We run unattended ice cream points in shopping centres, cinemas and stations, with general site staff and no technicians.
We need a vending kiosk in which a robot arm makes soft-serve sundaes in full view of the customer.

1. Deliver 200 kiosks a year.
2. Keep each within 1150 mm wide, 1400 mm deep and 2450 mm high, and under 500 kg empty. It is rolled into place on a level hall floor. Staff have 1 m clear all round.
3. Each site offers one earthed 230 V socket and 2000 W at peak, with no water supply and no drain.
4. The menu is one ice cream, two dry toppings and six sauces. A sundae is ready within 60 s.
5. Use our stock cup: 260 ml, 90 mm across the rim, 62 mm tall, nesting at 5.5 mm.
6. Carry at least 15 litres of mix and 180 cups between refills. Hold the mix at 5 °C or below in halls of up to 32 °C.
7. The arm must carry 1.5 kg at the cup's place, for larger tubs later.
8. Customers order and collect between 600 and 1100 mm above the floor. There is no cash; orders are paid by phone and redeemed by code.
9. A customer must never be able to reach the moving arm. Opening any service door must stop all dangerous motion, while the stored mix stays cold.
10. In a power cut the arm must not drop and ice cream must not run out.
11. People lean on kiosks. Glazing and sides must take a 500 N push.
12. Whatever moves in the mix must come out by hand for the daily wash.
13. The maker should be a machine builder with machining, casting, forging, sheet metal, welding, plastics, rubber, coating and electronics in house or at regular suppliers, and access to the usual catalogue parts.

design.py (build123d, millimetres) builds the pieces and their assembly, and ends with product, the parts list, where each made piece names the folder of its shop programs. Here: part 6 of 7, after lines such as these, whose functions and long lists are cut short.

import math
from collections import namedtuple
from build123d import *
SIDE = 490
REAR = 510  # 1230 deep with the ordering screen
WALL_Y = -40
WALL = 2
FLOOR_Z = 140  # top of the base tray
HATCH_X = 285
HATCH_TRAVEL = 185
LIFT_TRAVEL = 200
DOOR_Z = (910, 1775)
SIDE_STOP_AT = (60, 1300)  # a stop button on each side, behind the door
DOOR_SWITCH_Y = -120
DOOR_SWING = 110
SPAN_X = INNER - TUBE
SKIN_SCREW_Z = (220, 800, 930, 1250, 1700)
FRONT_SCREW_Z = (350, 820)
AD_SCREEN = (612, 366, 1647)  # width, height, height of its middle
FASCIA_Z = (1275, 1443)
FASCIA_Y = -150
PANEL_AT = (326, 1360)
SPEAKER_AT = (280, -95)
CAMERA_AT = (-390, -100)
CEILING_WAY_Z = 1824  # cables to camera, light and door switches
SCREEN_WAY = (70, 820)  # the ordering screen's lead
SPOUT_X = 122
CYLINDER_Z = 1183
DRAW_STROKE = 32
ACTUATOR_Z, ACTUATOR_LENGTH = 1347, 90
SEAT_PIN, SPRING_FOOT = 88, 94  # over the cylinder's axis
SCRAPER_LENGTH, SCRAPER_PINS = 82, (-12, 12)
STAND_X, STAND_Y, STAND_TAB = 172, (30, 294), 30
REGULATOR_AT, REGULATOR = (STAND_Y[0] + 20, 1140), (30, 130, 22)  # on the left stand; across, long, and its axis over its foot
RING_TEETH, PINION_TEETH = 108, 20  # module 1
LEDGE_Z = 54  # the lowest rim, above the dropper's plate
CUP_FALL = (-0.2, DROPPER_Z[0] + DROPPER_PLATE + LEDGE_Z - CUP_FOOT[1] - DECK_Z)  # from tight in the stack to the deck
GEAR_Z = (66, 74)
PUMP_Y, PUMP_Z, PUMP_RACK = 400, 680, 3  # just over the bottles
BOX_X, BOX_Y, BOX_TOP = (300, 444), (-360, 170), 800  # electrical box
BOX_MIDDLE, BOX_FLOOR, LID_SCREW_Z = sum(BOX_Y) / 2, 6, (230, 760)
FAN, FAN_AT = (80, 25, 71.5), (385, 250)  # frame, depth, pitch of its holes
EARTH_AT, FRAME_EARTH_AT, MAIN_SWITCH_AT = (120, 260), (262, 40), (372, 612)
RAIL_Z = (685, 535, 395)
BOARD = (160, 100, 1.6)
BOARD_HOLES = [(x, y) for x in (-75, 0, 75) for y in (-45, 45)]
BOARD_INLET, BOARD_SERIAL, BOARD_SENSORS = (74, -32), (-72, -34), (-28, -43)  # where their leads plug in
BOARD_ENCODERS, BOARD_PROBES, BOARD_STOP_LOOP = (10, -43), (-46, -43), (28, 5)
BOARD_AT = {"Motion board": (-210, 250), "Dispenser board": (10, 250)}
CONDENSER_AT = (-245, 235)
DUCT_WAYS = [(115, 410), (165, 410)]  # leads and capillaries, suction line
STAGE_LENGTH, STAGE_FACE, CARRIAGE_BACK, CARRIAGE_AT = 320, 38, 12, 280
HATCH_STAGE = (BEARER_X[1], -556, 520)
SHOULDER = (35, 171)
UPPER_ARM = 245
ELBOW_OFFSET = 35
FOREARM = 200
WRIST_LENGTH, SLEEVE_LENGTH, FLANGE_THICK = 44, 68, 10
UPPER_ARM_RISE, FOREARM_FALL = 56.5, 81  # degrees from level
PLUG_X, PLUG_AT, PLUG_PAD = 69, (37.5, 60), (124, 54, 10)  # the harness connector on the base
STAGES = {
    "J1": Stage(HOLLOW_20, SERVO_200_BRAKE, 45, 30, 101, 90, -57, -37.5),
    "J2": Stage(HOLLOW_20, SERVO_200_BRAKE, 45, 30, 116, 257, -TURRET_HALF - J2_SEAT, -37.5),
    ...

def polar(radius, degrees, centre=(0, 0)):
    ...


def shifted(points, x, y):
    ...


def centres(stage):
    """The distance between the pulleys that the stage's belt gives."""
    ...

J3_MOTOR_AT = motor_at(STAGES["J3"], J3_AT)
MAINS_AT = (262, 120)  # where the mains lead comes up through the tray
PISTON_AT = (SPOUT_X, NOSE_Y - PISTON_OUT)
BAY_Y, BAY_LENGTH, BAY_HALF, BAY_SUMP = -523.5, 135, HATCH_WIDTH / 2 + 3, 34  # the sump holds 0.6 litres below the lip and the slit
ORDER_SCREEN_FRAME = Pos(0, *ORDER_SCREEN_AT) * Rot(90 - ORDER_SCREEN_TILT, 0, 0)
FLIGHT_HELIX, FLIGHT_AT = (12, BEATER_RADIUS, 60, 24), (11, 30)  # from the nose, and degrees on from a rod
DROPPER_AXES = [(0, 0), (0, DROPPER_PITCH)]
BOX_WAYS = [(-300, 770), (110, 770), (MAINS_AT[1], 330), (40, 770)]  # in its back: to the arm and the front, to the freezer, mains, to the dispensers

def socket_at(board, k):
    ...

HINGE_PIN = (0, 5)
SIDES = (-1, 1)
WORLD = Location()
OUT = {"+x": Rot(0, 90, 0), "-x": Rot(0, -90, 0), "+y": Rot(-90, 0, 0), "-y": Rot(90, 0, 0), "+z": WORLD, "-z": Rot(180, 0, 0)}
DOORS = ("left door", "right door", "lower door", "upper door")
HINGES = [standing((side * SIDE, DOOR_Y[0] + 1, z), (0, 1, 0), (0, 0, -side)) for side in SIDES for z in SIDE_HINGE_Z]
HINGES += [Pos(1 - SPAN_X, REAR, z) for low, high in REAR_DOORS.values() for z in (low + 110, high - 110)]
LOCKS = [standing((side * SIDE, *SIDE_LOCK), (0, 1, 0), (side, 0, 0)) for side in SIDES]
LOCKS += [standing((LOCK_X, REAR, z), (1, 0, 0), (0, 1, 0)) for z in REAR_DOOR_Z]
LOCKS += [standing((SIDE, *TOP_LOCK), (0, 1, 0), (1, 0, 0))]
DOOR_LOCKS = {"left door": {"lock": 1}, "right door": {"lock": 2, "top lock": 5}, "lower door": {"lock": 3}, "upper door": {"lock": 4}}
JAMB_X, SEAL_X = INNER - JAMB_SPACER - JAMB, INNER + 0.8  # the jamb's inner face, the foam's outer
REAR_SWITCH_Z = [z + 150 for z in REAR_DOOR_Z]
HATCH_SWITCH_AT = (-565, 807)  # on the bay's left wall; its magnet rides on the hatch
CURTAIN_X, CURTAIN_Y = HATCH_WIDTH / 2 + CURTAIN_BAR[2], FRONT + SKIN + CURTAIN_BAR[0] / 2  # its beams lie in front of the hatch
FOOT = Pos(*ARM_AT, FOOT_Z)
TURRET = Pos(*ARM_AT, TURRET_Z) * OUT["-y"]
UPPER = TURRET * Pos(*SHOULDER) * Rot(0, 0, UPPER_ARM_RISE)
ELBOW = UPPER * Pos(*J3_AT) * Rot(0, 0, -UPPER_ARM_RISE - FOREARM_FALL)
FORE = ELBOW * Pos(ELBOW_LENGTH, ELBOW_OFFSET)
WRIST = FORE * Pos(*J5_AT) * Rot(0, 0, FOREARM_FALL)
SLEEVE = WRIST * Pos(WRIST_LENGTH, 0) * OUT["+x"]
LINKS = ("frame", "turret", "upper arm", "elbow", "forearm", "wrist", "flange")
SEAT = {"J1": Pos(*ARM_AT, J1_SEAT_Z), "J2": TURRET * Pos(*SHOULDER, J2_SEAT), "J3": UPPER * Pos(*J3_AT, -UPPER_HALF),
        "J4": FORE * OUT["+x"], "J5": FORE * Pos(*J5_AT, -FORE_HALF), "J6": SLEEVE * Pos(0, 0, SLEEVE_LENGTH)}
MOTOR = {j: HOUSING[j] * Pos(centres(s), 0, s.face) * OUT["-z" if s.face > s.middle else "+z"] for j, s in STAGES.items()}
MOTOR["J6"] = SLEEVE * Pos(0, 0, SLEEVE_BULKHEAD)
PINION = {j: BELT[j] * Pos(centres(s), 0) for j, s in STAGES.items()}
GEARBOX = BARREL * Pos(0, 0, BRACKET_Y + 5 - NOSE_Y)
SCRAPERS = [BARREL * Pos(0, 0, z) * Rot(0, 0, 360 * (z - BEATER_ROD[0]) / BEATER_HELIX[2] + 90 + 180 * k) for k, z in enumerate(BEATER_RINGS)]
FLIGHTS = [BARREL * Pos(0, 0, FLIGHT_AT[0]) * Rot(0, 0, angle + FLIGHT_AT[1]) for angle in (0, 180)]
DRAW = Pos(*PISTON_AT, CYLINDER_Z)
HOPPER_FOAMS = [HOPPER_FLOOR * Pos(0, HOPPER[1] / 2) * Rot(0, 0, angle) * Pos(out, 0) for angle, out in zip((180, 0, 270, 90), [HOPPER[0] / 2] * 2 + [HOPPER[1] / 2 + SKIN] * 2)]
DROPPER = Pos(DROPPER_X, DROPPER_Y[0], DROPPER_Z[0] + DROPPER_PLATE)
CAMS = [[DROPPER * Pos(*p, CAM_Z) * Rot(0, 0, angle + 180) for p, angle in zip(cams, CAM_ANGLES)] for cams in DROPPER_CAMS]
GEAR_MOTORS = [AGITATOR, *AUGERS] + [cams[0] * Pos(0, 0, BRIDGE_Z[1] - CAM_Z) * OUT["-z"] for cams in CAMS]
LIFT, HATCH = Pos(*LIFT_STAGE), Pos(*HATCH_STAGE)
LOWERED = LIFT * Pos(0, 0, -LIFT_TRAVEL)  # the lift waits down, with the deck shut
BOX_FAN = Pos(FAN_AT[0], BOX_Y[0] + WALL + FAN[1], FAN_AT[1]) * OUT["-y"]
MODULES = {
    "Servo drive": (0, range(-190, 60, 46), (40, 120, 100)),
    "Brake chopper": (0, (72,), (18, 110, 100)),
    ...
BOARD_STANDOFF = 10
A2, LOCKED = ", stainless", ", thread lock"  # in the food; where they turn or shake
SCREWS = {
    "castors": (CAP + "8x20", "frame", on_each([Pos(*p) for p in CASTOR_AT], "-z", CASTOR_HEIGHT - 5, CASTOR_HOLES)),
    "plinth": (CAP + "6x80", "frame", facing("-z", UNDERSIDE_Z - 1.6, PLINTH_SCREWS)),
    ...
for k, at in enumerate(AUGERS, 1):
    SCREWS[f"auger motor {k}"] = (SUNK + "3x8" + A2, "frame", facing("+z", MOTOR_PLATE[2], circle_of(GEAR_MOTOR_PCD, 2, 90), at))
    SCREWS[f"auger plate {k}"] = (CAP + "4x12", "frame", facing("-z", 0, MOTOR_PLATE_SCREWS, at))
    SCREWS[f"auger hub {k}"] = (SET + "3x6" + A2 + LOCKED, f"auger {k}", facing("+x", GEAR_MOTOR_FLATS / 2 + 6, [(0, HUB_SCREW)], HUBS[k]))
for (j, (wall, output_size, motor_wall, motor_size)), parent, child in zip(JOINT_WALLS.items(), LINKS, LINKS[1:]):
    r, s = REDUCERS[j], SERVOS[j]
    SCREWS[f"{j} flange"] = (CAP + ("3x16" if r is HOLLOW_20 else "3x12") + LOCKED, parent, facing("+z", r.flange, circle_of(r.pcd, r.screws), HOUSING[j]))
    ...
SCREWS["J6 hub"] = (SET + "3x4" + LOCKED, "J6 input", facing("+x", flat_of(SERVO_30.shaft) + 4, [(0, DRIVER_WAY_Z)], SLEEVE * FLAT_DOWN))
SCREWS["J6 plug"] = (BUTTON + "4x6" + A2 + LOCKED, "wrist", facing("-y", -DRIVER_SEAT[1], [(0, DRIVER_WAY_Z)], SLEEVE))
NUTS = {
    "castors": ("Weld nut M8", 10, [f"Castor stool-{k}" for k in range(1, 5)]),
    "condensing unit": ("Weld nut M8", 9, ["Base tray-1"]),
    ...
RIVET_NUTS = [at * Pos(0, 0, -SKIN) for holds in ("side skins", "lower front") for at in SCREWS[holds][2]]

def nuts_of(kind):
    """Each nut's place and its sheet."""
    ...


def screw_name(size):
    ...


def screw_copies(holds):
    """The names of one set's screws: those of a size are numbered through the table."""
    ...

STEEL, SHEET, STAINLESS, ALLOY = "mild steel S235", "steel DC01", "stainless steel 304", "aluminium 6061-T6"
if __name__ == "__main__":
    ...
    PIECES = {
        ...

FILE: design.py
        **{screw_name(size): {"bought": size.split(",")[0], **({"material": STAINLESS, "finish": STAINLESS} if A2 in size else {})} for size, _, _ in SCREWS.values()},
    }

    # ============================================================ what moves as one
    def one(*names):
        return [f"{name}-1" for name in names]

    def copies(name, *numbers):
        """The copies from the first number to the second, or from 1 to the only one."""
        first, last = (1, *numbers)[-2:]
        return [f"{name}-{k}" for k in range(first, last + 1)]

    def carried(j):
        """What the link before a joint carries of its drive."""
        return one(f"{j} reducer", f"{j} motor") + one(f"{j} belt") * (j in STAGES)

    BODIES = {
        "frame": one("Base tray"),
        "turret": one("J1 reducer output", "Turret body", "Turret drive cheek", "Turret cable cheek", "Turret belt cover", "Turret cable cover", "J1 sleeve", "Turret plug",
                      "Shoulder inner ring") + copies("Dowel", 4) + carried("J2"),
        "upper arm": one("J2 reducer output", "Upper arm drive half", "Upper arm cable half", "Upper arm belt cover", "Upper arm cable cover", "Shoulder outer ring",
                         "Inner ring") + copies("Dowel", 5, 6) + carried("J3"),
        "elbow": one("J3 reducer output", "Elbow", "Elbow lid", "J4 bracket", "Outer ring") + carried("J4"),
        "forearm": one("J4 reducer output", "Forearm", "Forearm cheek", "J4 sleeve", "Forearm plug") + ["Inner ring-2"] + copies("Forearm cover", 2) + copies("Dowel", 7, 8) + carried("J5"),
        "wrist": one("J5 reducer output", "Wrist", "Wrist sleeve") + ["Outer ring-2"] + carried("J6"),
        "flange": one("J6 reducer output", "Tool flange", "Cup fork"),
        **{f"{j} input": one(f"{j} wave generator", f"{j} pulley") for j in STAGES},
        **{f"{j} rotor": one(f"{j} rotor", f"{j} pinion") for j in STAGES},
        "J6 input": one("J6 wave generator", "J6 rotor"),
        "beater": one("Beater shaft", "Beater disc", "Beater collar", "Shaft seal", "Beater motor output") + copies("Beater rod", 2) + copies("Pusher flight", 2)
        + copies("Beater ring", 3) + copies("Scraper pin", 6) + copies("Scraper", 3),
        "piston": one("Draw piston", "Draw actuator rod", "Spring seat") + copies("Piston pin", 2) + copies("Piston O-ring", 2),
        "agitator": one("Gear motor shaft", "Agitator shaft", "Agitator paddle"),
        **{f"auger {k}": [f"Gear motor shaft-{k + 1}", f"Motor hub-{k}", f"Auger coil-{k}"] for k in (1, 2)},
        **{f"dropper {k}": [f"Gear motor shaft-{k + 3}", f"Dropper cam-{4 * k - 3}"] for k in (1, 2)},
        **{f"ring {k}": [f"Dropper ring-{k}"] for k in (1, 2)},
        **{f"cup {k}": [f"Cup-{k}"] for k in (1, 2)},
        **{f"cam {k}": [f"Dropper cam-{k}"] for k in (2, 3, 4, 6, 7, 8)},
        "lift": one("Lift carriage", "Lift arm", "Lift platform"),
        "hatch": one("Hatch carriage", "Hatch") + ["Door magnet-5"],
        "fan": one("Fan rotor"),
    }
    LEAVES = ["Side door frame-1", "Cup door-1", "Lower rear door-1", "Upper rear door-1"]
    SEALS = one("Side door seal", "Cup door seal")
    DOOR_RING = copies("Side door stile", 2) + copies("Side door rail", 2)
    for k, (door, leaf) in enumerate(zip(DOORS, LEAVES), 1):
        BODIES[door] = [leaf, f"Door magnet-{k}"] + copies("Hinge moving leaf", 2 * k - 1, 2 * k) + (one("Side door pane") + DOOR_RING) * (k == 1) + one("Door stile") * (k == 2)
        for lock, n in DOOR_LOCKS[door].items():
            BODIES[door] += [f"Lock barrel-{n}", f"Lock nut-{n}"]
            BODIES[f"{door} {lock}"] = [f"Lock plug-{n}", f"Lock cam-{n}"]
    for holds, (_, body, _) in SCREWS.items():
        BODIES[body] += screw_copies(holds) * (body != "frame")

    # ============================================================ joins
    def joined(kind, first, others):
        return [[first, other, kind] for other in others]

    def paired(kind, firsts, seconds):
        return [[a, b, kind] for a, b in zip(firsts, seconds)]

    TALL, FRONT_POSTS = copies("Tall post", 4), copies("Front post", 2)
    SPACERS, JAMBS = one("Side door spacer", "Cup door spacer"), one("Side door jamb", "Cup door jamb")
    RIVETED = [tube for k in (0, 1) for tube in [TALL[k]] * len(SKIN_SCREW_Z) + [TALL[k + 2]] * len(SKIN_SCREW_Z) + copies("Front side rail", 4)[k::2]]
    RIVETED += [post for post in FRONT_POSTS for _ in FRONT_SCREW_Z]
    NUT_COPIES = {f"{kind}-{k}": nut for kind, _, _ in NUTS.values() for k, nut in enumerate(nuts_of(kind), 1)}
    JOINS = [
        # the frame is MIG welded, stainless pieces TIG, with 309L wire where they meet steel; drawn without their beads
        *joined("weld", "Base tray-1", TALL + FRONT_POSTS + copies("Castor stool", 4) + copies("Arm leg", 4) + one("Lift post", "Hatch post")),
        *joined("weld", "Arm plate-1", copies("Arm leg", 4)),
        *[join for rail, ends in zip(copies("Cross rail", 6), (FRONT_POSTS, TALL[2:], TALL[:2], TALL[2:], TALL[:2], TALL[2:])) for join in joined("weld", rail, ends)],
        *paired("weld", copies("Front side rail", 4) * 2, FRONT_POSTS * 2 + TALL[:2] * 2),
        *paired("weld", copies("Rear side rail", 6) * 2, TALL[:2] * 3 + TALL[2:] * 3),
        *paired("weld", copies("Deck bearer", 2) * 2, ["Cross rail-3"] * 2 + ["Front rail-1"] * 2),
        ["Hatch post-1", "Deck bearer-2", "weld"],
        *joined("weld", "Deck-1", copies("Front side rail", 3, 4) + one("Front rail", "Lift post", "Rear wall", "Drip tray", "Drain spigot", "Sill stop")),
        *joined("weld", "Niche floor-1", one("Niche wall", "Rear wall") + ["Drain spigot-2"]),
        *paired("weld", SPACERS, JAMBS),
        *joined("weld", "Side door frame-1", DOOR_RING), *[join for rail in DOOR_RING[2:] for join in joined("weld", rail, DOOR_RING[:2])],
        *joined("weld", "Head tube-1", copies("Window strip", 2)), ["Cup door-1", "Door stile-1", "weld"], ["Lift arm-1", "Lift platform-1", "weld"],
        *[join for half in copies("Bay half", 2) for join in joined("weld", half, one("Bay back", "Bay lip"))],
        *joined("weld", "Condenser duct-1", one("Duct end", "Duct baffle")), ["Drip pan-1", "Drain spigot-3", "weld"],
        *joined("weld", "Shelf-1", copies("Rear side rail", 3, 4) + ["Cross rail-4", "Niche wall-1"]),
        *joined("weld", "Rear wall-1", TALL[:2] + one("Fascia band", "Fascia floor", "Niche roof", "Dropper support", "Canister holder")),
        *joined("weld", "Fascia front-1", one("Fascia band", "Fascia floor")),
        *joined("weld", "Niche roof-1", one("Niche wall") + copies("Jam nozzle", 7)),
        *joined("weld", TALL[3], copies("Door catch", 2) + one("Switch plate")),
        ["Rear gable-1", "Cross rail-6", "weld"], *joined("weld", "Electrical box-1", one("Box top", "Box floor")), *joined("weld", "Dropper shell-1", one("Dropper plate", "Dropper back")),
        *paired("weld", copies("Hinge fixed leaf", 8), ["Left skin-1"] * 2 + ["Right skin-1"] * 2 + [TALL[2]] * 4),
        *paired("weld", copies("Hinge moving leaf", 8), [leaf for leaf in LEAVES for _ in (1, 2)]),
        *joined("weld", "Cylinder-1", one("Face plate", "Nose ring", "Cylinder back", "Feed neck")),
        *joined("weld", "Hopper trough-1", one("Feed neck", "Standpipe") + copies("Freezer stand", 2) + copies("Hopper end", 2)), ["Standpipe-1", "Standpipe flange-1", "weld"],
        *joined("weld", "Face plate-1", screw_copies("door studs")),
        *paired("solder", one("Evaporator coil", "Hopper coil"), one("Cylinder", "Hopper trough")), ["Bay half-1", "Bay half-2", "weld"], ["Beater disc-1", "Beater shaft-1", "weld"],
        *[join for rod in copies("Beater rod", 2) for join in joined("weld", rod, one("Beater disc", "Beater collar") + copies("Beater ring", 3))],
        *joined("weld", "Beater collar-1", copies("Pusher flight", 2)),
        *paired("weld", copies("Scraper pin", 6), [ring for ring in copies("Beater ring", 3) for _ in SCRAPER_PINS]),
        *paired("weld", copies("Motor hub", 2), copies("Auger coil", 2)),
        # the sheet flows into a clinch nut's groove, and a rivet nut's neck folds behind the tube's wall; both are drawn plain
        *[[nut, sheet, "weld" if nut.startswith("Weld") else "press"] for nut, (_, sheet) in NUT_COPIES.items()],
        *paired("crimp", copies("Rivet nut", len(RIVET_NUTS)), RIVETED),
        # elastic adhesive and foam tape, solvent cement between acrylic pieces; drawn without their thickness
        *joined("glue", "Window-1", one("Sill rail", "Head rail", "Head tube")),
        *joined("glue", "Lower front-1", one("Stripe diffuser", "Hatch surround", "Hatch light", "Hatch sill") + copies("Light curtain", 2)),
        *joined("glue", "Sign splash-1", one("Sign sundae", "Sign angle")),
        ["Side door frame-1", "Side door pane-1", "glue"], ["Control panel-1", "Control panel glass-1", "glue"], *joined("glue", "Deck-1", copies("Bay half", 2)),

        *paired("glue", JAMBS * 2 + SPACERS, SEALS + copies("Door switch", 2) + one("Left skin", "Right skin")),
        *paired("glue", copies("Door magnet", 5) + copies("Door switch", 3, 5), DOOR_RING[3:] + LEAVES[1:] + one("Hatch") + [TALL[3]] * 2 + ["Bay half-2"]),
        *paired("glue", copies("End switch", 4) + copies("Photo sensor", 5, 6), one("Lift stage", "Lift stage", "Hatch stage", "Actuator plate", "Fascia floor", "Bay back")),
        *joined("glue", "Cleaning pad-1", ["Cleaning cover-1", "Cleaning pad-2"]),
        *paired("glue", one("Safety edge", "Drip pan", "Cylinder probe", "Fan hood"), one("Front rail", "Shelf", "Cylinder", "Electrical box")),
        *joined("glue", "Dropper plate-1", copies("Photo sensor", 4) + one("Dropper connector")),
        *paired("glue", copies("Light strip", 2), one("Roof sheet", "Base tray")),
        *paired("glue", one("Camera", "Loudspeaker", "Control panel", "Door bezel", "Cylinder lagging"), one("Roof sheet", "Fascia floor", "Fascia front", "Dark plate", "Evaporator coil")),
        *joined("glue", "Hopper trough-1", one("Hopper floor foam", "Hopper rear foam") + copies("Hopper foam", 2)),
        *paired("glue", copies("Hopper end foam", 2) + one("Lid foam", "Back lagging"), copies("Hopper end", 2) + one("Hopper lid", "Cylinder")),
        *joined("glue", "Dropper bridge-1", copies("Cup throat", 2)),
        # retaining compound
        *paired("glue", one("Shoulder inner ring") + copies("Inner ring", 2), one("Turret cable cheek", "Upper arm cable half", "Forearm cheek")),
        *paired("glue", copies("Topping funnel", 2), copies("Canister", 2)),
        *joined("press", "Freezer door-1", one("Front bearing", "Spout")),  # the spout has two screws as well
        *joined("press", "Draw actuator rod-1", copies("Piston pin", 2)), ["Piston pin-2", "Spring seat-1", "press"],
        *paired("snap", one("J1 sleeve", "Turret plug", "J4 sleeve", "Forearm plug"), one("Turret body") * 2 + one("Forearm") * 2),
        *paired("snap", copies("Blind grommet", 2) + copies("Ceiling grommet", 2) + copies("Grommet", 3) + copies("Large grommet", 6) + one("Dropper grommet"),
                one("Rear wall") * 6 + one("Lower front") + one("Electrical box") * 4 + one("Condenser duct") * 2 + one("Dropper support")),
        # their rubber is squeezed in, and drawn at the hole's size
        *joined("press", "Shelf-1", copies("Edge guard", 2)),
        ["Shaft seal-1", "Beater shaft-1", "press"], *paired("press", copies("Auger seal", 2), copies("Topping block", 2)),
        *paired("press", copies("Dowel", 8), ["Turret body-1"] * 4 + ["Upper arm drive half-1"] * 2 + ["Forearm-1"] * 2),
        *paired("press", one("Shoulder outer ring") + copies("Outer ring", 2), one("Upper arm cable half", "Elbow lid", "Wrist")),
        *[[f"{name}-{k}", f"Mounting rail-{row + 1}", "snap"] for name, (row, places, _) in MODULES.items() for k in range(1, len(places) + 1)],
        *paired("rests", one("Drip grille", "Hopper lid", "Feed tube", "Dropper lid", "Jam cooler"), one("Drip tray", "Hopper trough", "Feed neck", "Dropper shell", "Base tray")),
        *paired("rests", one("Agitator paddle", "Standpipe bush", "Spill tray", "Spill tray"), one("Agitator shaft", "Standpipe") + copies("Bay half", 2)),
        *paired("rests", copies("Canister lid", 2) + copies("Topping funnel", 2), copies("Canister", 2) + copies("Topping block", 2)),
        *joined("rests", "Jam cooler-1", copies("Jam bottle", 6) + one("Jam cooler lid")),
        *joined("rests", "Condenser duct-1", copies("Water can", 2)),
        *paired("rests", copies("Cup tube", 2) + one("Can cap"), copies("Cup throat", 2) + ["Water can-2"]),
    ]

    # ============================================================ joints and drives
    def point(frame, x=0, y=0, z=0):
        return [round(v, 4) for v in (frame * Pos(x, y, z)).position]

    def way(frame, along="+z"):
        return [round(v, 6) for v in Plane(frame * OUT[along]).z_dir]

    def hinge(name, on, moves, frame, **more):
        return {"name": name, "type": "hinge", "on": on, "moves": moves, "at": point(frame), "axis": way(frame), **more}

    def slide(name, frame, travel):
        return {"name": name, "type": "slide", "on": "frame", "moves": name, "at": point(frame), "axis": [0, 0, 1], "range": travel}

    # The speeds are those of short, light moves, with the motors at up to 6000 rpm; the rated torque holds up to 3000 rpm.
    # Ranges and speeds are the arm's own. In the cabinet the drives' safety functions hold J1 to 45 degrees a second, from which its brake stops it
    # in 2 degrees, and keep each axis that far inside the limits at which the arm would meet window, deck or walls
    AXES = {"J1": ([-170, 170], 50, 25, 56, 370), "J2": ([-112, 108], 100, 52, 107, 240), "J3": ([-25, 228], 50, 21, 44, 430),
            "J4": ([-185, 185], 50, 5.4, 18, 300), "J5": ([-125 - FOREARM_FALL, 125 - FOREARM_FALL], 50, 5.4, 16, 460), "J6": ([-360, 360], 50, 3, 8.3, 600)}
    JOINTS, COUPLES, DRIVES, FOLLOWERS = [], [], [], []
    for (j, (reach, ratio, rated, peak, speed)), parent, child in zip(AXES.items(), LINKS, LINKS[1:]):
        JOINTS += [hinge(j, parent, child, SEAT[j], range=reach), hinge(f"{j} input", parent, f"{j} input", SEAT[j])]
        COUPLES.append({"follows": f"{j} input", "drive": j, "ratio": -ratio, "between": one(f"{j} wave generator", f"{j} reducer output"), "unit": True})
        DRIVES.append({"joint": j, "by": one(f"{j} motor", f"{j} rotor"), "rated": rated, "peak": peak, "speed": speed, "brake": j != "J6"})
        if j in STAGES:
            JOINTS.append(hinge(f"{j} rotor", parent, f"{j} rotor", PINION[j]))
            COUPLES.append({"follows": f"{j} rotor", "drive": f"{j} input", "between": one(f"{j} pinion", f"{j} pulley"), "belt": f"{j} belt-1"})

    for k, (name, frame) in enumerate(zip(("agitator", "auger 1", "auger 2", "dropper 1", "dropper 2"), GEAR_MOTORS[:3] + [cams[0] for cams in CAMS]), 1):
        JOINTS.append(hinge(name, "frame", name, frame))
        DRIVES.append({"joint": name, "by": [f"Gear motor-{k}", f"Gear motor shaft-{k}"], "rated": 0.6, "peak": 1.5, "speed": 360})
    for k, (axis, cams) in enumerate(zip(DROPPER_AXES, CAMS), 1):
        JOINTS.append(hinge(f"ring {k}", "frame", f"ring {k}", DROPPER * Pos(*axis, GEAR_Z[0])))
        COUPLES.append({"follows": f"ring {k}", "drive": f"dropper {k}", "ratio": -PINION_TEETH / RING_TEETH, "between": [f"Dropper ring-{k}", f"Dropper cam-{4 * k - 3}"]})
        # the lowest cup clings to the stack until the cams' wedges push it off; then it falls, to the deck if no fork is there
        JOINTS.append({**slide(f"cup {k}", DROPPER * Pos(*axis, LEDGE_Z), list(CUP_FALL)), "axis": [0, 0, -1], "holds_by": "load"})
        FOLLOWERS.append({"joint": f"cup {k}", "between": [f"Cup-{k}", f"Dropper cam-{4 * k - 3}"], "pushed": True})
        for n, frame in enumerate(cams[1:], 4 * k - 2):
            JOINTS.append(hinge(f"cam {n}", "frame", f"cam {n}", frame))
            COUPLES.append({"follows": f"cam {n}", "drive": f"ring {k}", "ratio": -RING_TEETH / PINION_TEETH, "between": [f"Dropper cam-{n}", f"Dropper ring-{k}"]})

    # Piston, lift and hatch find their zero at their switches
    JOINTS += [hinge("beater", "frame", "beater", GEARBOX), hinge("fan", "frame", "fan", BOX_FAN), slide("piston", DRAW, [0, DRAW_STROKE]),
               slide("lift", LOWERED * Pos(0, -20, CARRIAGE_AT), [0, LIFT_TRAVEL]), slide("hatch", HATCH * Pos(0, -20, CARRIAGE_AT), [-HATCH_TRAVEL, 0])]
    DRIVES += [{"joint": "beater", "by": one("Beater motor", "Beater motor output"), "rated": 30, "peak": 55, "speed": 840},
               {"joint": "piston", "by": one("Draw actuator", "Draw actuator rod"), "rated": 400, "peak": 500, "speed": 20},
               {"joint": "lift", "by": one("Lift stage", "Lift carriage"), "rated": 150, "peak": 200, "speed": 80},
               {"joint": "hatch", "by": one("Hatch stage", "Hatch carriage"), "rated": 150, "peak": 200, "speed": 80}]
    STOPS = [{"joint": "piston", "at": 0, "between": one("Draw piston", "Spout")},
             {"joint": "piston", "at": DRAW_STROKE, "between": one("Draw actuator rod", "Draw actuator")},
             *[{"joint": f"cup {k}", "at": at, "between": [f"Cup-{k}", other]} for k in (1, 2) for at, other in zip(CUP_FALL, (f"Cup stack-{k}", "Deck-1"))],
             *[{"joint": name.lower(), "at": at, "between": one(f"{name} carriage", f"{name} stage")} for name, travel in (("Lift", LIFT_TRAVEL), ("Hatch", -HATCH_TRAVEL)) for at in (0, travel)]]
    SPRINGS = [{"copy": "Draw spring-1", "from": ["frame", [*PISTON_AT, ACTUATOR_Z]], "to": ["piston", point(DRAW, z=SPRING_FOOT)]}]
    for k, (door, shuts_on) in enumerate(zip(DOORS, SEALS + copies("Door catch", 2)), 1):
        JOINTS += [hinge(door, "frame", door, HINGES[2 * k - 2] * Pos(*HINGE_PIN), range=[0, DOOR_SWING], after={f"{door} {lock}": 90 for lock in DOOR_LOCKS[door]}, holds_by="hand"),
                   *[hinge(f"{door} {lock}", door, f"{door} {lock}", LOCKS[n - 1], holds_by=[f"Lock plug-{n}", f"Lock barrel-{n}"]) for lock, n in DOOR_LOCKS[door].items()]]
        STOPS += [{"joint": door, "at": 0, "between": [LEAVES[k - 1], shuts_on]},
                  {"joint": door, "at": DOOR_SWING, "between": [f"Hinge moving leaf-{2 * k}", f"Hinge fixed leaf-{2 * k}"]}]

    # ============================================================ order of assembly
    def put(names, along="+z", frame=WORLD, travel=2400):
        return {"put": names, "from": way(frame, along), "travel": travel}

    def carry(names, *moves):
        return {"put": names, "path": [list(move) for move in moves]}

    def screw(*sets, clear=2):
        steps = []
        for holds in sets:
            size, _, places = SCREWS[holds]
            ways = {}
            for name, at in zip(screw_copies(holds), places):
                ways.setdefault(tuple(way(at)), []).append(name)
            steps += [{"put": names, "from": list(along), "travel": int(size.split(",")[0].split("x")[1]) + clear} for along, names in ways.items()]
        return steps

    def gearbox_screws():
        """They come in over the motor, and down beside the cylinder's flange."""
        places = [at.position for at in SCREWS["gearbox"][2]]
        return [carry([name], (0, -36, 0), (math.copysign(68, at.X - SPOUT_X), 0, -6), (0, 0, round(CYLINDER_Z + 103 - at.Z)), (0, 900, 0)) for name, at in zip(screw_copies("gearbox"), places)]

    def group(name, *steps):
        return {"group": name, "steps": list(steps)}

    def first(*names):
        return {"put": list(names)}

    def nuts(sheet):
        ways = {}
        for name, (at, its_sheet) in NUT_COPIES.items():
            if its_sheet == sheet:
                ways.setdefault(tuple(way(at)), []).append(name)
        return [{"put": names, "from": list(along), "travel": 10} for along, names in ways.items()]

    def with_nuts(sheet, along="+z"):
        """Its nuts go in at the bench."""
        return [group(sheet, first(sheet), *nuts(sheet)), put(["@" + sheet], along)]

    def wound(name):
        return {"put": [name], "in_place": "wound"}

    def reducer(j):
        """Its pulley goes on first, at the bench."""
        pulley = [put(one(f"{j} pulley"), "-z", SEAT[j], 200), *screw(f"{j} pulley")] if j in STAGES else []
        return [group(f"{j} reducer", first(*one(f"{j} reducer", f"{j} reducer output", f"{j} wave generator")), *pulley),
                put([f"@{j} reducer"], "+z", SEAT[j], 400), *screw(f"{j} flange")]

    def motor(j):
        pinion = [put(one(f"{j} pinion"), "+z", MOTOR[j], 200), *screw(f"{j} pinion")] if j in STAGES else []
        return [group(f"{j} motor", first(*one(f"{j} motor", f"{j} rotor")), *pinion), put([f"@{j} motor"], "-z", MOTOR[j], 400), *screw(f"{j} motor")]

    def belt_drive(j):
        """The belt is laid round the motor's pulley and slid sideways onto the flangeless one; the motor is then slid back to tension it."""
        return [*reducer(j), *motor(j), wound(f"{j} belt-1")]

    def near(*names):
        """From the arm's cable side."""
        return put(list(names), "-y", travel=300)

    def far(*names):
        return put(list(names), "+y", travel=300)

    def gear_motor(k, along="-z"):
        return put([f"Gear motor-{k}", f"Gear motor shaft-{k}"], along, GEAR_MOTORS[k - 1], 800)

    def door(k, out):
        locks = [step for n in DOOR_LOCKS[DOORS[k - 1]].values() for step in (put([f"Lock barrel-{n}", f"Lock plug-{n}"], out), put([f"Lock nut-{n}"], "-z", LOCKS[n - 1]))]
        inside = [put(DOOR_RING[:2], "+x"), put(DOOR_RING[2:], "+x")] * (k == 1) + [put(one("Door stile"), "-x")] * (k == 2) + [put([f"Door magnet-{k}"], "-y")] * (k > 2)
        return [group(DOORS[k - 1], first(LEAVES[k - 1]), put(copies("Hinge moving leaf", 2 * k - 1, 2 * k) + copies("Hinge fixed leaf", 2 * k - 1, 2 * k), out), *inside, *locks),
                put(["@" + DOORS[k - 1]], out)]

    FRAME_ORDER = [
        first("Base tray-1"), *nuts("Base tray-1"), *[step for stool in copies("Castor stool", 4) for step in with_nuts(stool, "-z")],
        put(TALL + FRONT_POSTS + copies("Arm leg", 4) + one("Lift post", "Hatch post")), put(one("Arm plate")),
        put(copies("Cross rail", 6)[:1] + ["Cross rail-2"]), put(copies("Front side rail", 2) + copies("Rear side rail", 2)),
        put(copies("Cross rail", 3, 4)), put(copies("Front side rail", 3, 4) + copies("Rear side rail", 3, 4)),
        put(copies("Deck bearer", 2)), put(one("Front rail"), "-y"), *with_nuts("Shelf-1"),
        put(copies("Cross rail", 5, 6)), put(copies("Rear side rail", 5, 6)), *with_nuts("Rear gable-1"), put(copies("Door catch", 2) + one("Switch plate"), "+y"),
        put(one("Deck")),
        group("wall", first("Rear wall-1"), *nuts("Rear wall-1"), *with_nuts("Fascia floor-1", "-y"), *with_nuts("Dropper support-1", "-y"), put(one("Fascia band"), "-y"), put(one("Fascia front"), "-y")),
        put(["@wall"], "-y"), put(one("Drip tray"), "-y"), put(one("Sill stop")),
        group("niche", first("Niche roof-1"), put(copies("Jam nozzle", 7)), put(one("Niche wall"), "-z"), put(one("Niche floor"), "-z")), put(["@niche"], "+y"),
        put(one("Canister holder"), "+y"), put(copies("Drain spigot", 2), "-z", travel=60),
        *[put([f"Rivet nut-{k}" for k, at in enumerate(RIVET_NUTS, 1) if at.position.X * side > 0], out, travel=20) for side, out in zip(SIDES, ("-x", "+x"))],
        put(copies("Edge guard", 2), travel=40),
        put(copies("Castor", 4), "-z"), *screw("castors", clear=100),
    ]
    ELECTRICS_ORDER = [
        group("box", first("Electrical box-1"), *nuts("Electrical box-1"), put(one("Box top")), put(one("Box floor"), "-z"), put(copies("Mounting rail", 3), "+x"), *screw("rails", "earth"),
              *[put([name], "+x") for name in one("Earth lock washer", "Earth lug", "Earth nut")], put(copies("Large grommet", 4), "-x"), put(one("Main switch"), "+y"), put(["Switch nut-2"], "-y", travel=60),
              put([name for kind, (_, places, _) in MODULES.items() for name in copies(kind, len(places))], "+x"),
              put(copies("Board spacer", 2 * len(BOARD_HOLES)), "+x"), put(one("Motion board", "Dispenser board"), "+x"), *screw("boards"),
              carry(one("Fan", "Fan rotor"), (0, 40, 0), (200, 0, 0)), *screw("fan"),
              group("lids", first("Lid strap-1"), *nuts("Lid strap-1"), put(copies("Box lid", 2), "+x"), *screw("lid strap")), put(["@lids"], "+x"), *screw("box lid")),
        carry(["@box"], (0, 0, 45), (-25, 0, 0), (0, 900, 0)), *screw("box", "frame earth"), put(one("Mains gland"), travel=80), put(one("Mains plug"), "+y"),
        carry(one("Fan hood"), (0, 0, 45), (0, -400, 0)), put(copies("Door switch", 3, 4), "-x", travel=60),
        *[put([f"{name}-2"], travel=80) for name in ("Earth lock washer", "Earth lug", "Earth nut")],
        put(one("Stop button"), "+y"), put(one("Switch nut"), "-y", travel=60), put(copies("Grommet", 2) + copies("Ceiling grommet", 2) + one("Dropper grommet"), "-y", travel=40),
        put(one("Ad screen", "Ad screen glass"), "-y"), *screw("ad screen"), put(one("Control panel", "Control panel glass"), "-y"),
        carry(["Photo sensor-5", "Loudspeaker-1"], (0, 0, 10), (0, 900, 0)), carry(["Light strip-2"], (0, 0, 5), (0, -300, 0)),
        group("lift", first("Lift stage-1", "Lift carriage-1"), group("platform", first("Lift arm-1"), put(one("Lift platform"))), put(["@platform"], "-y"), *screw("platform"),
              put(copies("End switch", 2), "-x")),
        carry(["@lift"], (0, 0, -100), (0, -400, 0)), *screw("lift stage", clear=45),
        group("bay", first("Bay half-1"), put(["Bay half-2"], "-x"), put(one("Bay back"), "+y"), put(one("Bay lip"), "-y")), carry(["@bay"], (0, 0, -270), (0, -400, 0)),
        put(["Door switch-5"], "-x", travel=12), carry(["Photo sensor-6"], (0, 5, 0), (-80, 0, 0)),
        {**carry(one("Spill tray"), (0, 0, 35), (0, -300, 0)), "aside": {name: [0, 0, LIFT_TRAVEL] for name in BODIES["lift"]}},
        group("hatch stage", first("Hatch stage-1", "Hatch carriage-1"), put(["End switch-3"], "+x")), put(["@hatch stage"], "-y"), *screw("hatch stage", clear=45),
        group("hatch", first("Hatch-1"), put(["Door magnet-5"], "+y")), put(["@hatch"], "-y"), *screw("hatch"), put(one("Safety edge"), "-y"),
    ]
    TOPPING_ORDER = [
        *[step for k in (1, 2) for step in (
            group(f"auger {k}", first(f"Motor hub-{k}"), put([f"Auger coil-{k}"], "-y"), put([f"Auger seal-{k}"], "+y")),
            group(f"auger drive {k}", first(f"Auger plate-{k}"), gear_motor(k + 1), *screw(f"auger motor {k}"), put([f"@auger {k}"], "-y"), *screw(f"auger hub {k}")),
            group(f"topping {k}", first(f"Topping block-{k}"), put([f"@auger drive {k}"], "+y"), *screw(f"auger plate {k}")),
            put([f"@topping {k}"], "+y"),
            group(f"canister {k}", first(f"Topping funnel-{k}"), put([f"Canister-{k}"])), carry([f"@canister {k}"], (0, 0, 60), (0, 900, 0)))],
        *screw("topping blocks"), put(copies("Canister lid", 2)),
        group("pump rack", first("Pump rack-1"), *nuts("Pump rack-1")), carry(["@pump rack"], (0, 0, -50), (0, 900, 0)), *screw("pump rack"), put(copies("Pump", 7), "+y"), *screw("pumps"),
    ]
    FREEZER_ORDER = [
        group("standpipe", first("Standpipe-1"), put(one("Standpipe flange"), "-z")),
        group("hopper", first("Hopper trough-1"), put(copies("Freezer stand", 2), "-z"), put(copies("Hopper end", 2)), put(["@standpipe"], "-z"), put(one("Hopper coil"), "+y")),
        group("agitator", first("Agitator plate-1"), gear_motor(1), *screw("agitator motor"), put(one("Agitator shaft")), *screw("agitator shaft")),
        group("freezer", first("Cylinder-1"), put(one("Evaporator coil"), "-y"), put(one("Face plate"), "-y"), put(one("Nose ring"), "-y"), *screw("door studs"), put(one("Cylinder back"), "+y"),
              put(one("Feed neck")), put(["@hopper"]), put(one("Cylinder probe"), "-z"), put(one("Mix probe")), put(one("Probe nut"), "-z", travel=40),
              put(one("Hopper floor foam"), "-y"), put(one("Hopper rear foam"), "+y"), put(["@agitator"], "-z"), *screw("agitator plate"),
              put(one("Pressure regulator"), "-z"), *screw("regulator"), wound("Cylinder lagging-1"), put(one("Thermal break"), "+y"),
              *[put([name], "+x", at) for name, at in zip(copies("Hopper foam", 2) + copies("Hopper end foam", 2), HOPPER_FOAMS)]),
        group("pan", first("Drip pan-1"), put(["Drain spigot-3"], "-z")), carry(["@pan"], (0, 0, 60), (0, 900, 0)),
        put(["@freezer"], "+y"), *screw("stands"), put(one("Dark plate"), "-y"), *screw("dark plate", "beside the bezel"), put(one("Door bezel"), "-y"),
        group("actuator plate", first("Actuator plate-1"), put(["End switch-4"])),
        group("actuator", first(*one("Draw actuator", "Draw actuator rod")), put(copies("Actuator spacer", 4), "-z"), put(one("Draw spring"), "-z"), put(one("Spring seat"), "-z"),
              put(copies("Piston pin", 2), "-x"), put(["@actuator plate"], "-z"), *screw("actuator")),
        carry(["@actuator"], (0, 0, -175), (0, -900, 0)), *screw("actuator plate"),
        *TOPPING_ORDER,
        put(one("Gearbox bracket"), "+y"), put(one("Beater motor", "Beater motor output"), "+y"), *gearbox_screws(), *screw("gearbox bracket"), wound("Back lagging-1"),
        group("beater", first("Beater shaft-1"), put(one("Beater disc"), "-y"), put(copies("Beater rod", 2), "-y"), put(copies("Beater ring", 3), "-y"), put(one("Beater collar"), "-y"),
              *[put([name], "+x", at * Rot(0, 0, 180 * FLIGHT_HELIX[3] / FLIGHT_HELIX[2]), 100) for name, at in zip(copies("Pusher flight", 2), FLIGHTS)],
              *[put(names, "+x", at, 100) for k, at in enumerate(SCRAPERS, 1) for names in (copies("Scraper pin", 2 * k - 1, 2 * k), [f"Scraper-{k}"])], put(one("Shaft seal"), "+y")),
        put(["@beater"], "-y"),
        group("piston", first("Draw piston-1"), put(["Piston O-ring-2"], "-z"), put(["Piston O-ring-1"], "-z")),
        group("freezer door", first("Freezer door-1"), put(one("Front bearing", "Door O-ring"), "+y"), put(one("Spout"), "-z"), *screw("spout", clear=12), put(["@piston"])),
        put(["@freezer door"], "-y"), put(copies("Hand nut", 4), "-y"),
        carry(one("Feed tube"), (0, 0, 235), (0, 600, 0)), put(one("Standpipe bush")), put(one("Agitator paddle")),
        group("lid", first("Hopper lid-1"), put(one("Lid foam"))), put(["@lid"]),
        carry(one("Condensing unit"), (0, 0, 45), (0, 700, 0)), *screw("condensing unit", clear=60),
        group("duct", first("Condenser duct-1"), put(one("Duct baffle"), "-y"), put(one("Duct end"), "-y"), put(copies("Solenoid valve", 2), "-z"), *screw("valves"), put(copies("Large grommet", 5, 6), "+x")),
        carry(["@duct"], (0, 0, 330), (0, 900, 0)), *screw("duct", clear=60), put(copies("Water can", 2), "+y"), put(one("Can cap"), travel=80),
        group("jam", first("Jam cooler-1"), put(copies("Jam bottle", 6)), put(one("Jam cooler lid"))), carry(["@jam"], (0, 0, 45), (-15, 0, 0), (0, 700, 0)),
    ]
    DROPPER_ORDER = [
        group("bridge", first("Dropper bridge-1"), put(copies("Cup throat", 2)), gear_motor(4), gear_motor(5), *screw("dropper motors")),
        group("dropper", first("Dropper plate-1"), put(one("Dropper shell")), *with_nuts("Dropper back-1", "+y"),
              put(copies("Cam post", 8) + copies("Photo sensor", 4) + one("Dropper connector")), *screw("cam posts"),
              put(copies("Dropper cam", 8) + copies("Dropper spacer", 4)), put(copies("Dropper ring", 2)), put(["@bridge"]), *screw("dropper bridge"), put(one("Dropper lid")),
              put(copies("Cup tube", 2)), put(copies("Cup", 2)), put(copies("Cup stack", 2))),
        put(["@dropper"], "-y"), *screw("dropper", "dropper top"), put(copies("Blind grommet", 2), "+y", travel=40), put(one("Drip grille"), "-y"),
    ]
    ARM_ORDER = [
        group("J1 drive", first("J1 motor plate-1"), *motor("J1")),
        group("J2 drive", first("Turret drive cheek-1"), *belt_drive("J2")),
        group("J3 drive", first("Upper arm drive half-1"), *belt_drive("J3")),
        group("J4 drive", first("J4 bracket-1"), *motor("J4")),
        group("J6 drive", first("Wrist sleeve-1"), *motor("J6")),
        group("arm", first("Base top-1"), *reducer("J1"), put(copies("J1 spacer", 4), "-z"), put(["@J1 drive"], "-z"), *screw("J1 motor plate"), wound("J1 belt-1"),
              put(one("Arm base"), "-z"), *screw("base top"), put(one("Apron")), put(one("Collar")), *screw("collar"),
              put(one("Turret body")), *screw("J1 output"), put(one("J1 sleeve")), put(one("Turret plug")), far(*copies("Dowel", 2)), near(*copies("Dowel", 3, 4)),
              far("@J2 drive"), *screw("drive cheek"), near("@J3 drive"), *screw("J2 output"), near(*copies("Dowel", 5, 6)),
              near("Elbow-1"), *screw("J3 output"), near("@J4 drive"), *screw("J4 bracket"), *reducer("J4"), wound("J4 belt-1"),
              put(one("Forearm"), "+x", FORE, 400), *screw("J4 output"), put(one("J4 sleeve"), "+x", FORE, 400), put(one("Forearm plug"), "+x", FORE, 400),
              *belt_drive("J5"), near("Wrist-1"), *screw("J5 output"), put(["@J6 drive"], "+z", SLEEVE, 400), *screw("wrist sleeve"), *reducer("J6"),
              *screw("J6 hub", clear=30), *screw("J6 plug"),
              put(one("Tool flange"), "+z", SLEEVE, 400), *screw("J6 output"),
              near("Inner ring-2", "Outer ring-2"), near(*copies("Dowel", 7, 8)), near("Forearm cheek-1"), *screw("forearm cheek"),
              near("Elbow lid-1"), *screw("elbow lid"), near("Inner ring-1", "Outer ring-1"), near("Upper arm cable half-1"), *screw("upper arm", "upper arm hub"),
              near("Shoulder inner ring-1", "Shoulder outer ring-1"), near("Turret cable cheek-1"), *screw("cable cheek"),
              far("Turret belt cover-1", "Upper arm belt cover-1", "Forearm cover-1"), near("Turret cable cover-1", "Upper arm cable cover-1", "Forearm cover-2"),
              *screw("turret covers", "upper arm covers", "forearm covers"), put(one("Cup fork"), "+z", SLEEVE, 400), *screw("fork")),
        put(["@arm"]), *screw("foot"), put(one("Harness connector"), "+x", travel=100), carry(screw_copies("connector"), (115, 0, 0), (0, -500, 0)),
    ]
    CLOSING_ORDER = [
        *door(3, "+y"), carry(["Lock cam-3"], (0, -30, 0), (0, 0, 100), (0, -40, 0), (200, 0, 0)),
        *door(4, "+y"), carry(["Lock cam-4"], (0, -70, 0), (200, 0, 0)),
        group("roof", first("Roof sheet-1"), *nuts("Roof sheet-1"), put(one("Camera", "Light strip"), "-z")), put(["@roof"]), *screw("roof"),
        *[step for k, (skin, out, inward) in enumerate((("Left skin-1", "-x", "+x"), ("Right skin-1", "+x", "-x")), 1) for step in (
            group(f"jamb {k}", first(SPACERS[k - 1]), put([JAMBS[k - 1]], inward), put([SEALS[k - 1]], out)),
            group(skin, first(skin), *nuts(skin), *door(k, out), put([f"@jamb {k}"], inward),
                  *[put(one("Side door pane"), inward)] * (k == 1), put([f"Door magnet-{k}", f"Door switch-{k}"], inward),
                  put([f"Lock cam-{n}" for n in DOOR_LOCKS[DOORS[k - 1]].values()], inward), put([f"Stop button-{k + 1}"], out), put([f"Switch nut-{k + 2}"], inward)),
            put(["@" + skin], out))],
        put(one("Service panel"), "+x"), *screw("side skins", "skin tops"),
        group("cleaning cover", first("Cleaning cover-1"), *[put([name], "+x") for name in copies("Cleaning pad", 2)]), put(["@cleaning cover"], "-x"), *screw("cleaning cover"),
        group("window frame", first("Head tube-1"), put(copies("Window strip", 2), "+y")),
        group("window", first("Window-1"), put(one("Sill rail", "Head rail"), "-y"), put(["@window frame"], "+y")), put(["@window"], "-y"), *screw("window"),
        group("ordering screen", first("Screen bracket-1"), put(one("Ordering screen", "Ordering screen bezel", "Ordering screen glass"), "+z", ORDER_SCREEN_FRAME), *screw("ordering screen")),
        group("front", first("Lower front-1"), put(one("Stripe diffuser"), "+y"), put(["Hatch surround-1", "Grommet-3"], "-y"), put(one("Hatch light"), "-y"), put(["@ordering screen"], "-y"),
              put(one("Backing plate", "Hatch sill") + copies("Light curtain", 2), "+y"), *screw("screen bracket")),
        put(["@front"], "-y"), *screw("lower front"),
        put(copies("Plinth spacer", 2), "-z"), put(one("Plinth"), "-z"), put(copies("Plinth washer", 2), "-z"), *screw("plinth"), put(one("Roof cap")),
        group("sign", first("Sign angle-1"), put(one("Sign splash"), "-y"), put(one("Sign sundae"), "-y")), put(["@sign"]), *screw("sign"),
    ]

    # 230 V 16 A: lead > terminal block, and earth studs on box and frame > main switch > 30 mA device > filter > four 10 A breakers.
    #   Breaker 1 > contactor 2 > condensing unit. Breaker 2 > inverter > beater motor. Breaker 3 > arm supply. Breaker 4 > control supply.
    #   The leads in the box are 2.5 mm2 up to the breakers, and 1.5 mm2 behind them.
    # 48 V 20 A, arm supply > contactor 1 > six servo drives (8 A, 20 A peak). Each has a cable of 8 for its motor, encoder and brake, to the harness connector,
    #   where the phases of J1 and J2 take two poles each. In the arm they go on as loose PTFE cores in a braid: phases 0.75 mm2 (J3 0.5, wrist 0.34), the rest 0.14.
    #   The brake chopper lies on the drives' side of contactor 1, and takes what the motors feed back. All leads of this rail in the box are 2.5 mm2.
    #   The motion board gives step, direction and enable, and reads each drive's alarm. The computer reads the absolute encoders from the drives, by RS-485.
    # 24 V 20 A, control supply > a lead of 2.5 mm2 > electronic breaker. Its eight channels guard leads of 0.5 mm2:
    #   3 A computer, router, amplifier, input module and fan; 2 A safety relays and motion board; 6 A the drives' logic and brakes; 6 A contactor 1's 24 V pole;
    #   4 A dispenser board; 2 A ordering screen; 4 A ad screen and control panel; 4 A jam cooler.
    #   The dispenser board switches seven pumps, five gear motors, the lights, both solenoid valves and contactor 2. It reads the gear motors' encoders,
    #   both probes, the droppers' four sensors and the waste can's float. The leads of pumps and gear motors end in JST XH plugs, and those of lights, valves
    #   and contactor 2 in Micro-Fit plugs, so that no motor can be plugged in outside the stop loop.
    #   The input module reads the cup sensors at spout and bay, and the end switches for lift down, lift up, hatch open and valve shut. The valve opens only
    #   over a cup, the lift rises only when it is empty, and the hatch opens only when the lift is down and its roof shuts the deck.
    # Three stop buttons and four door switches > safety relay 1 > at once the six drives' safe stop 1 and the inverter's safe torque off, and 0.3 s later
    #   relays 2 and 3 and contactor 1, whose mirror contact it watches. The brakes of J1 to J5 then hold the arm.
    #   Contactor 1 cuts the 48 V, the three stepper drivers, and the dispenser board's loop for pumps and gear motors; the spring shuts the draw valve.
    # Hatch switch > safety relay 2 > safe torque off of the six drives, and the lift's driver: neither arm nor lift moves unless the hatch is shut.
    # Light curtain and safety edge > safety relay 3 > the hatch's driver alone, so that a touch on the shut hatch stops nothing. The motion board reads all three relays.
    # Refrigerant: condensing unit > a solenoid valve and a capillary for each coil > one suction line, which the hopper's coil joins through a pressure regulator.
    #   The hopper's valve follows its probe, to 3 C, through any stop. The cylinder's is fed through the inverter's running contact, so that it never freezes
    #   round a standing beater; the beater's torque ends a freeze, and the probe on the wall starts the next.
    #   To keep within 2000 W the computer stops the beater while the arm travels, and holds the hopper's valve open meanwhile, so that the compressor runs on.
    def on(body, frame, *points):
        return [(body, (frame * Pos(*p)).position) for p in points]

    def fixed(*points):
        return on("frame", WORLD, *points)

    def cable(d, corners, finish="black rubber"):
        """Straight runs between corners, each corner rounded as far as its runs allow."""
        corners = [c for c, after in zip(corners, corners[1:] + [None]) if after is None or (after[1] - c[1]).length > 0.5]
        runs = [b[1] - a[1] for a, b in zip(corners, corners[1:])]
        room = [run.length * (0.95 if k in (0, len(runs) - 1) else 0.48) for k, run in enumerate(runs)]
        stops = [(*corners[0], runs[0])]
        for k, (body, corner) in enumerate(corners[1:-1]):
            size = min(4 * d, room[k], room[k + 1])
            stops += [(body, corner - runs[k].normalized() * size, runs[k]), (body, corner + runs[k + 1].normalized() * size, runs[k + 1])]
        stops.append((*corners[-1], runs[-1]))
        return {"d": d, "finish": finish, "through": [[body, [round(v, 2) for v in p], [round(v, 3) for v in run.normalized()]] for body, p, run in stops]}

    HARNESS = (5.5, 5.5, 5, 4.5, 4.5, 4.5)

    def harness(k):
        """From the connector to the motor of joint k + 1, each braid in its own place in the bundle."""
        (y, z), (u, v) = PLUG_AT, polar(5.5, 60 * k)
        route = on("frame", FOOT, (PLUG_X, y + v, z + u))
        if k == 0:
            return route + on("frame", FOOT, (48, y + v, z + u), (48, 95, z), (30, 95, z))
        route += on("frame", FOOT, (42, y + v, z + u), (u, v, z + u)) + on("turret", TURRET, (u, 24, -v))
        if k == 1:
            return route + on("turret", TURRET, (-38, 24, -v), (-38, 66, 20)) + on("turret", MOTOR["J2"], (0, 30, -67))
        u, v = polar(3.6, 90 * k + 45)
        route += on("turret", TURRET, (-33 + u, 24, 12 + v), (-30 + u, 37 + v, 26), (-30 + u, 37 + v, 65), (8 + u, 80, 65), (SHOULDER[0] + u, SHOULDER[1] + v, 65))
        route += on("upper arm", TURRET * Pos(*SHOULDER), (u, v, 16))
        if k == 2:
            return route + on("upper arm", UPPER, (*polar(23, 202, J3_MOTOR_AT), 16))
        beside = polar(25.5, 195 + 11 * k, J3_MOTOR_AT)
        u, v = polar(3, 120 * k)
        route += on("upper arm", UPPER, (*beside, 16), (*beside, 65), (UPPER_ARM + u, v, 65))
        if k == 3:
            return route + on("elbow", UPPER, (UPPER_ARM + u, v, 20))
        v = 2.4 * (2 * k - 9)
        route += on("elbow", ELBOW, (v, 0, 27), (v + 6, ELBOW_OFFSET + v, 27), (v + 6, ELBOW_OFFSET + v, 0))
        motor = FOREARM - centres(STAGES["J5"])
        if k == 4:
            return route + on("forearm", FORE, (motor - 20, v, 0))
        return route + on("forearm", FORE, (55, v, 0), (55, 12, 48), (motor, 25, 48), (FOREARM, 0, 48)) + on("wrist", WRIST, (0, 0, 0), (WRIST_LENGTH + 2, 0, 0))

    TRUNK_Z, TRUNK_Y = (770, 612, 455, 325), (BOX_Y[0] + 17, BOX_Y[1] - 17)  # the wiring ducts in the box

    def terminal(name, k=0, side=1):
        """From a unit's top or bottom terminals into the duct beside them."""
        row, places, size = MODULES[name]
        y = BOX_MIDDLE + places[k]
        return [(322, y, RAIL_Z[row] + side * size[1] / 2), (322, y, TRUNK_Z[row + (side < 0)])]

    def plug(board, at, high=7):
        """From a socket on a board up into the lowest duct."""
        (y, z), = shifted([at], *BOARD_AT[board])
        return [(BOX_X[0] + WALL + BOARD_STANDOFF + BOARD[2] + high, y, z), (350, y, z), (350, y, TRUNK_Z[3])]

    def ducted(a, b):
        """Along the ducts, from the end of one list of points to the end of another."""
        side = TRUNK_Y[a[-1][1] + b[-1][1] > 2 * BOX_MIDDLE]
        return a + [(322, side, end[2]) for end in (a[-1], b[-1]) if a[-1][2] != b[-1][2]] + b[::-1]

    def wire(a, b, finish="blue rubber", d=4):
        """A lead of two cores or more inside the box."""
        return cable(d, fixed(*ducted(a, b)), finish)

    def lead(d, source, exit_way, *points, finish="black rubber"):
        """Out through a hole in the box's back, and on to its load."""
        y, z = BOX_WAYS[exit_way]
        return cable(d, fixed(*ducted(source, [(270, y, z), (322, y, z)]), *points), finish)

    def riser(z):
        """Down in a drip loop, and up through the shelf behind the box."""
        return [(270, 200, 740), (270, 300, 740), (380, 300, 740), (380, 300, z)]

    def to_toppings(z):
        return [(270, 308, 825), (-250, 308, 825), (-250, 308, z)]

    def to_bay(x, z, y):
        """Forward, beside the lift's post."""
        return [(x, -330, z), (x, y, z)]

    def into_duct(*points):
        y, z = DUCT_WAYS[0]
        return [(-10, y, 740), (-10, y, z), (-100, y, z), *points]

    def in_dropper(*points):
        """From the connector to a motor or a sensor."""
        return cable(2, on("frame", DROPPER, *points))

    def output(k, board="Dispenser board"):
        return plug(board, socket_at(board, k))

    def hose(d, *points, finish="white rubber"):
        return cable(d, fixed(*points), finish)

    LIVE, SIGNAL, PALE, GUARD = "brown rubber", "grey rubber", "white rubber", "yellow rubber"
    FEEDER, BRANCH = 7, 6  # across a pair of loose cores of 2.5 and of 1.5 mm2
    SAFETY, BAY_SAFETY, EDGE_SAFETY = (terminal("Safety relay", k) for k in range(3))

    COMPUTER, CONTROL_VOLTS, CUT_OFF, INPUTS = terminal("Computer"), terminal("Electronic breaker", 0, -1), terminal("Contactor", 0, -1), terminal("Input module")
    ENCODERS, SENSORS, PROBES = (plug("Dispenser board", at) for at in (BOARD_ENCODERS, BOARD_SENSORS, BOARD_PROBES))
    DRIVE_TOPS, DRIVE_FEET = ([terminal("Servo drive", k, side) for k in range(6)] for side in (1, -1))
    DRIVERS = [terminal("Stepper driver", k, -1) for k in range(3)]
    ARM_PLUG = point(FOOT, PLUG_X + 102, *PLUG_AT)
    DRIER, COIL_X = (*shifted([(120, 150)], *CONDENSER_AT)[0], FLOOR_Z + 140), SPOUT_X + 55
    PUMP_HEAD, REGULATOR_LINE = PUMP_Y + PUMP_RACK + 14, (SPOUT_X - STAND_X + WALL + REGULATOR[2], REGULATOR_AT[0])
    CABLES = [
        cable(9, fixed((MAINS_AT[0], REAR - 90, 18), (*MAINS_AT, 18), (*MAINS_AT, TRUNK_Z[3] + 5), (322, MAINS_AT[1], TRUNK_Z[3] + 5), *terminal("Terminal block", 0, -1)[::-1])),
        cable(3, fixed(*terminal("Terminal block", 0, -1), (322, EARTH_AT[0] - 15, TRUNK_Z[3]), (BOX_X[0] + 6, EARTH_AT[0], EARTH_AT[1] + 36), (BOX_X[0] + 6, EARTH_AT[0], EARTH_AT[1] + 16)), "green rubber"),
        lead(3, terminal("Terminal block", 0, -1), 2, (250, 90, 300), *[(FRAME_EARTH_AT[0], FRAME_EARTH_AT[1] + y, FLOOR_Z + 4) for y in (45, 16)], finish="green rubber"),
        *[wire(terminal(name, 0, side), [(MAIN_SWITCH_AT[0] + u, BOX_Y[1] - 45, MAIN_SWITCH_AT[1]), (MAIN_SWITCH_AT[0] + u, BOX_Y[1] - 75, MAIN_SWITCH_AT[1]), (322, BOX_Y[1] - 75, TRUNK_Z[1])], LIVE, FEEDER)
          for name, side, u in (("Terminal block", -1, 5), ("Residual current device", 1, -5))],
        wire(terminal("Residual current device", 0, -1), terminal("Mains filter", 0, -1), LIVE, FEEDER),
        *[wire(terminal("Mains filter"), terminal("Breaker", k), LIVE, FEEDER) for k in range(4)],
        *[wire(terminal("Breaker", k, -1), load, LIVE, BRANCH) for k, load in enumerate((terminal("Contactor", 1, -1), terminal("Inverter", 0, -1), terminal("Arm supply", 0, -1), terminal("Control supply")))],
        wire(terminal("Arm supply"), terminal("Contactor"), "red rubber", FEEDER),
        *[wire(CUT_OFF, unit, "red rubber", FEEDER) for unit in (*DRIVE_FEET, terminal("Brake chopper", 0, -1))],
        *[wire(output(k, "Motion board"), drive, SIGNAL) for k, drive in enumerate(DRIVE_FEET + DRIVERS)],
        *[wire(a, b, SIGNAL) for a, b in zip(DRIVE_TOPS, DRIVE_TOPS[1:] + [COMPUTER])],
        wire(terminal("Control supply", 0, -1), terminal("Electronic breaker"), "red rubber", FEEDER),
        *[wire(CONTROL_VOLTS, load) for load in (*[terminal(name, 0, -1) for name in ("Computer", "Router", "Amplifier", "Input module")], SAFETY, terminal("Contactor"), *DRIVE_FEET,
                                                 *[plug(board, BOARD_INLET, 13.5) for board in BOARD_AT], [(FAN_AT[0], TRUNK_Y[0], z) for z in (FAN_AT[1] + FAN[0] / 2, TRUNK_Z[3])])],
        *[wire(CUT_OFF, load) for load in (*DRIVERS, plug("Dispenser board", BOARD_STOP_LOOP, 13.5))],
        *[wire(terminal("Safety relay", 0, -1), load, GUARD) for load in (terminal("Safety relay", 1, -1), terminal("Safety relay", 2, -1), CUT_OFF)],
        *[wire(SAFETY, load, GUARD) for load in (terminal("Contactor"), terminal("Inverter", 0, -1), *DRIVE_FEET)],
        *[wire(BAY_SAFETY, load, GUARD) for load in DRIVE_FEET + DRIVERS[:1]], wire(EDGE_SAFETY, DRIVERS[1], GUARD),
        *[wire(terminal("Safety relay", k, -1), plug("Motion board", BOARD_SENSORS), SIGNAL) for k in range(3)],
        *[wire(COMPUTER, other, SIGNAL) for other in (terminal("Router"), terminal("Amplifier"), terminal("Inverter"), terminal("Input module", 0, -1), *[plug(board, BOARD_SERIAL) for board in BOARD_AT])],
        wire(output(14), terminal("Contactor", 1, -1)), wire(output(15), terminal("Inverter", 0, -1)),
        *[lead(8, drive, 0, (0, -300, 770), (-80, *ARM_PLUG[1:]), ARM_PLUG) for drive in DRIVE_TOPS],
        *[cable(d, harness(k)) for k, d in enumerate(HARNESS)],
        lead(4, terminal("Stepper driver", 0), 0, (270, -300, 540), (230, -330, 540), (230, -428, 540), (HATCH_X - 21, -428, 540)),
        lead(4, terminal("Stepper driver", 1), 0, (270, -300, 490), (215, -330, 490), (215, HATCH_STAGE[1] - 21, 490), (HATCH_STAGE[0] + 21, HATCH_STAGE[1] - 21, 490)),
        lead(4, terminal("Stepper driver", 2), 1, *riser(1370), (380, -10, 1370), (SPOUT_X, -10, 1370), (SPOUT_X, PISTON_AT[1] + 21, 1370)),
        *[screen for source, u in ((COMPUTER, -2), (CONTROL_VOLTS, 2)) for screen in (
            lead(4, source, 0, (SCREEN_WAY[0] + u, -300, 770), *[(SCREEN_WAY[0] + u, y, SCREEN_WAY[1]) for y in (-400, -673)]),
            lead(4, source, 1, *riser(PANEL_AT[1] + u), (380, FASCIA_Y + 25, PANEL_AT[1] + u)),
            lead(4, source, 1, *riser(AD_SCREEN[2] + u), (120, 110, AD_SCREEN[2] + u), (120, WALL_Y - 20, AD_SCREEN[2] + u)))],
        lead(4, COMPUTER, 1, *riser(CEILING_WAY_Z), (CAMERA_AT[0], 110, CEILING_WAY_Z), (CAMERA_AT[0], CAMERA_AT[1] + 10, CEILING_WAY_Z), finish=PALE),
        lead(4, terminal("Amplifier"), 1, *riser(1320), (380, SPEAKER_AT[1], 1320), (*SPEAKER_AT, 1320), (*SPEAKER_AT, FASCIA_Z[0] + 18)),
        lead(4, SAFETY, 1, *riser(1560), (SPAN_X - 38, 360, 1560), (SPAN_X - 38, REAR - 81, 1560)),
        *[lead(4, SAFETY, 1, *riser(1600), (side * 410, SIDE_STOP_AT[0], 1600), *[(side * x, *SIDE_STOP_AT) for x in (410, SIDE - 45)]) for side in SIDES],
        *[lead(4, SAFETY, 1, *riser(CEILING_WAY_Z), (side * 390, 60, CEILING_WAY_Z), (side * 390, -70, CEILING_WAY_Z), (side * 440, DOOR_SWITCH_Y, CEILING_WAY_Z),
               *[(side * x, DOOR_SWITCH_Y, DOOR_Z[1] - 2) for x in (440, JAMB_X - 12)], finish=PALE) for side in SIDES],
        *[lead(4, SAFETY, 1, *route, *[(SPAN_X - 6, y, z) for y in (400, REAR - 32)]) for z, route in zip(REAR_SWITCH_Z, (riser(0)[:2], riser(REAR_SWITCH_Z[1])))],
        lead(4, BAY_SAFETY, 0, *to_bay(HATCH_X - BAY_HALF - 6, HATCH_SWITCH_AT[1], HATCH_SWITCH_AT[0] + 7)),
        *[lead(4, EDGE_SAFETY, 0, (270, -300, 847), *[(HATCH_X + side * 100, y, 847) for y in (-340, CURTAIN_Y)], *[(HATCH_X + side * x, CURTAIN_Y, 815) for x in (100, CURTAIN_X)]) for side in SIDES],
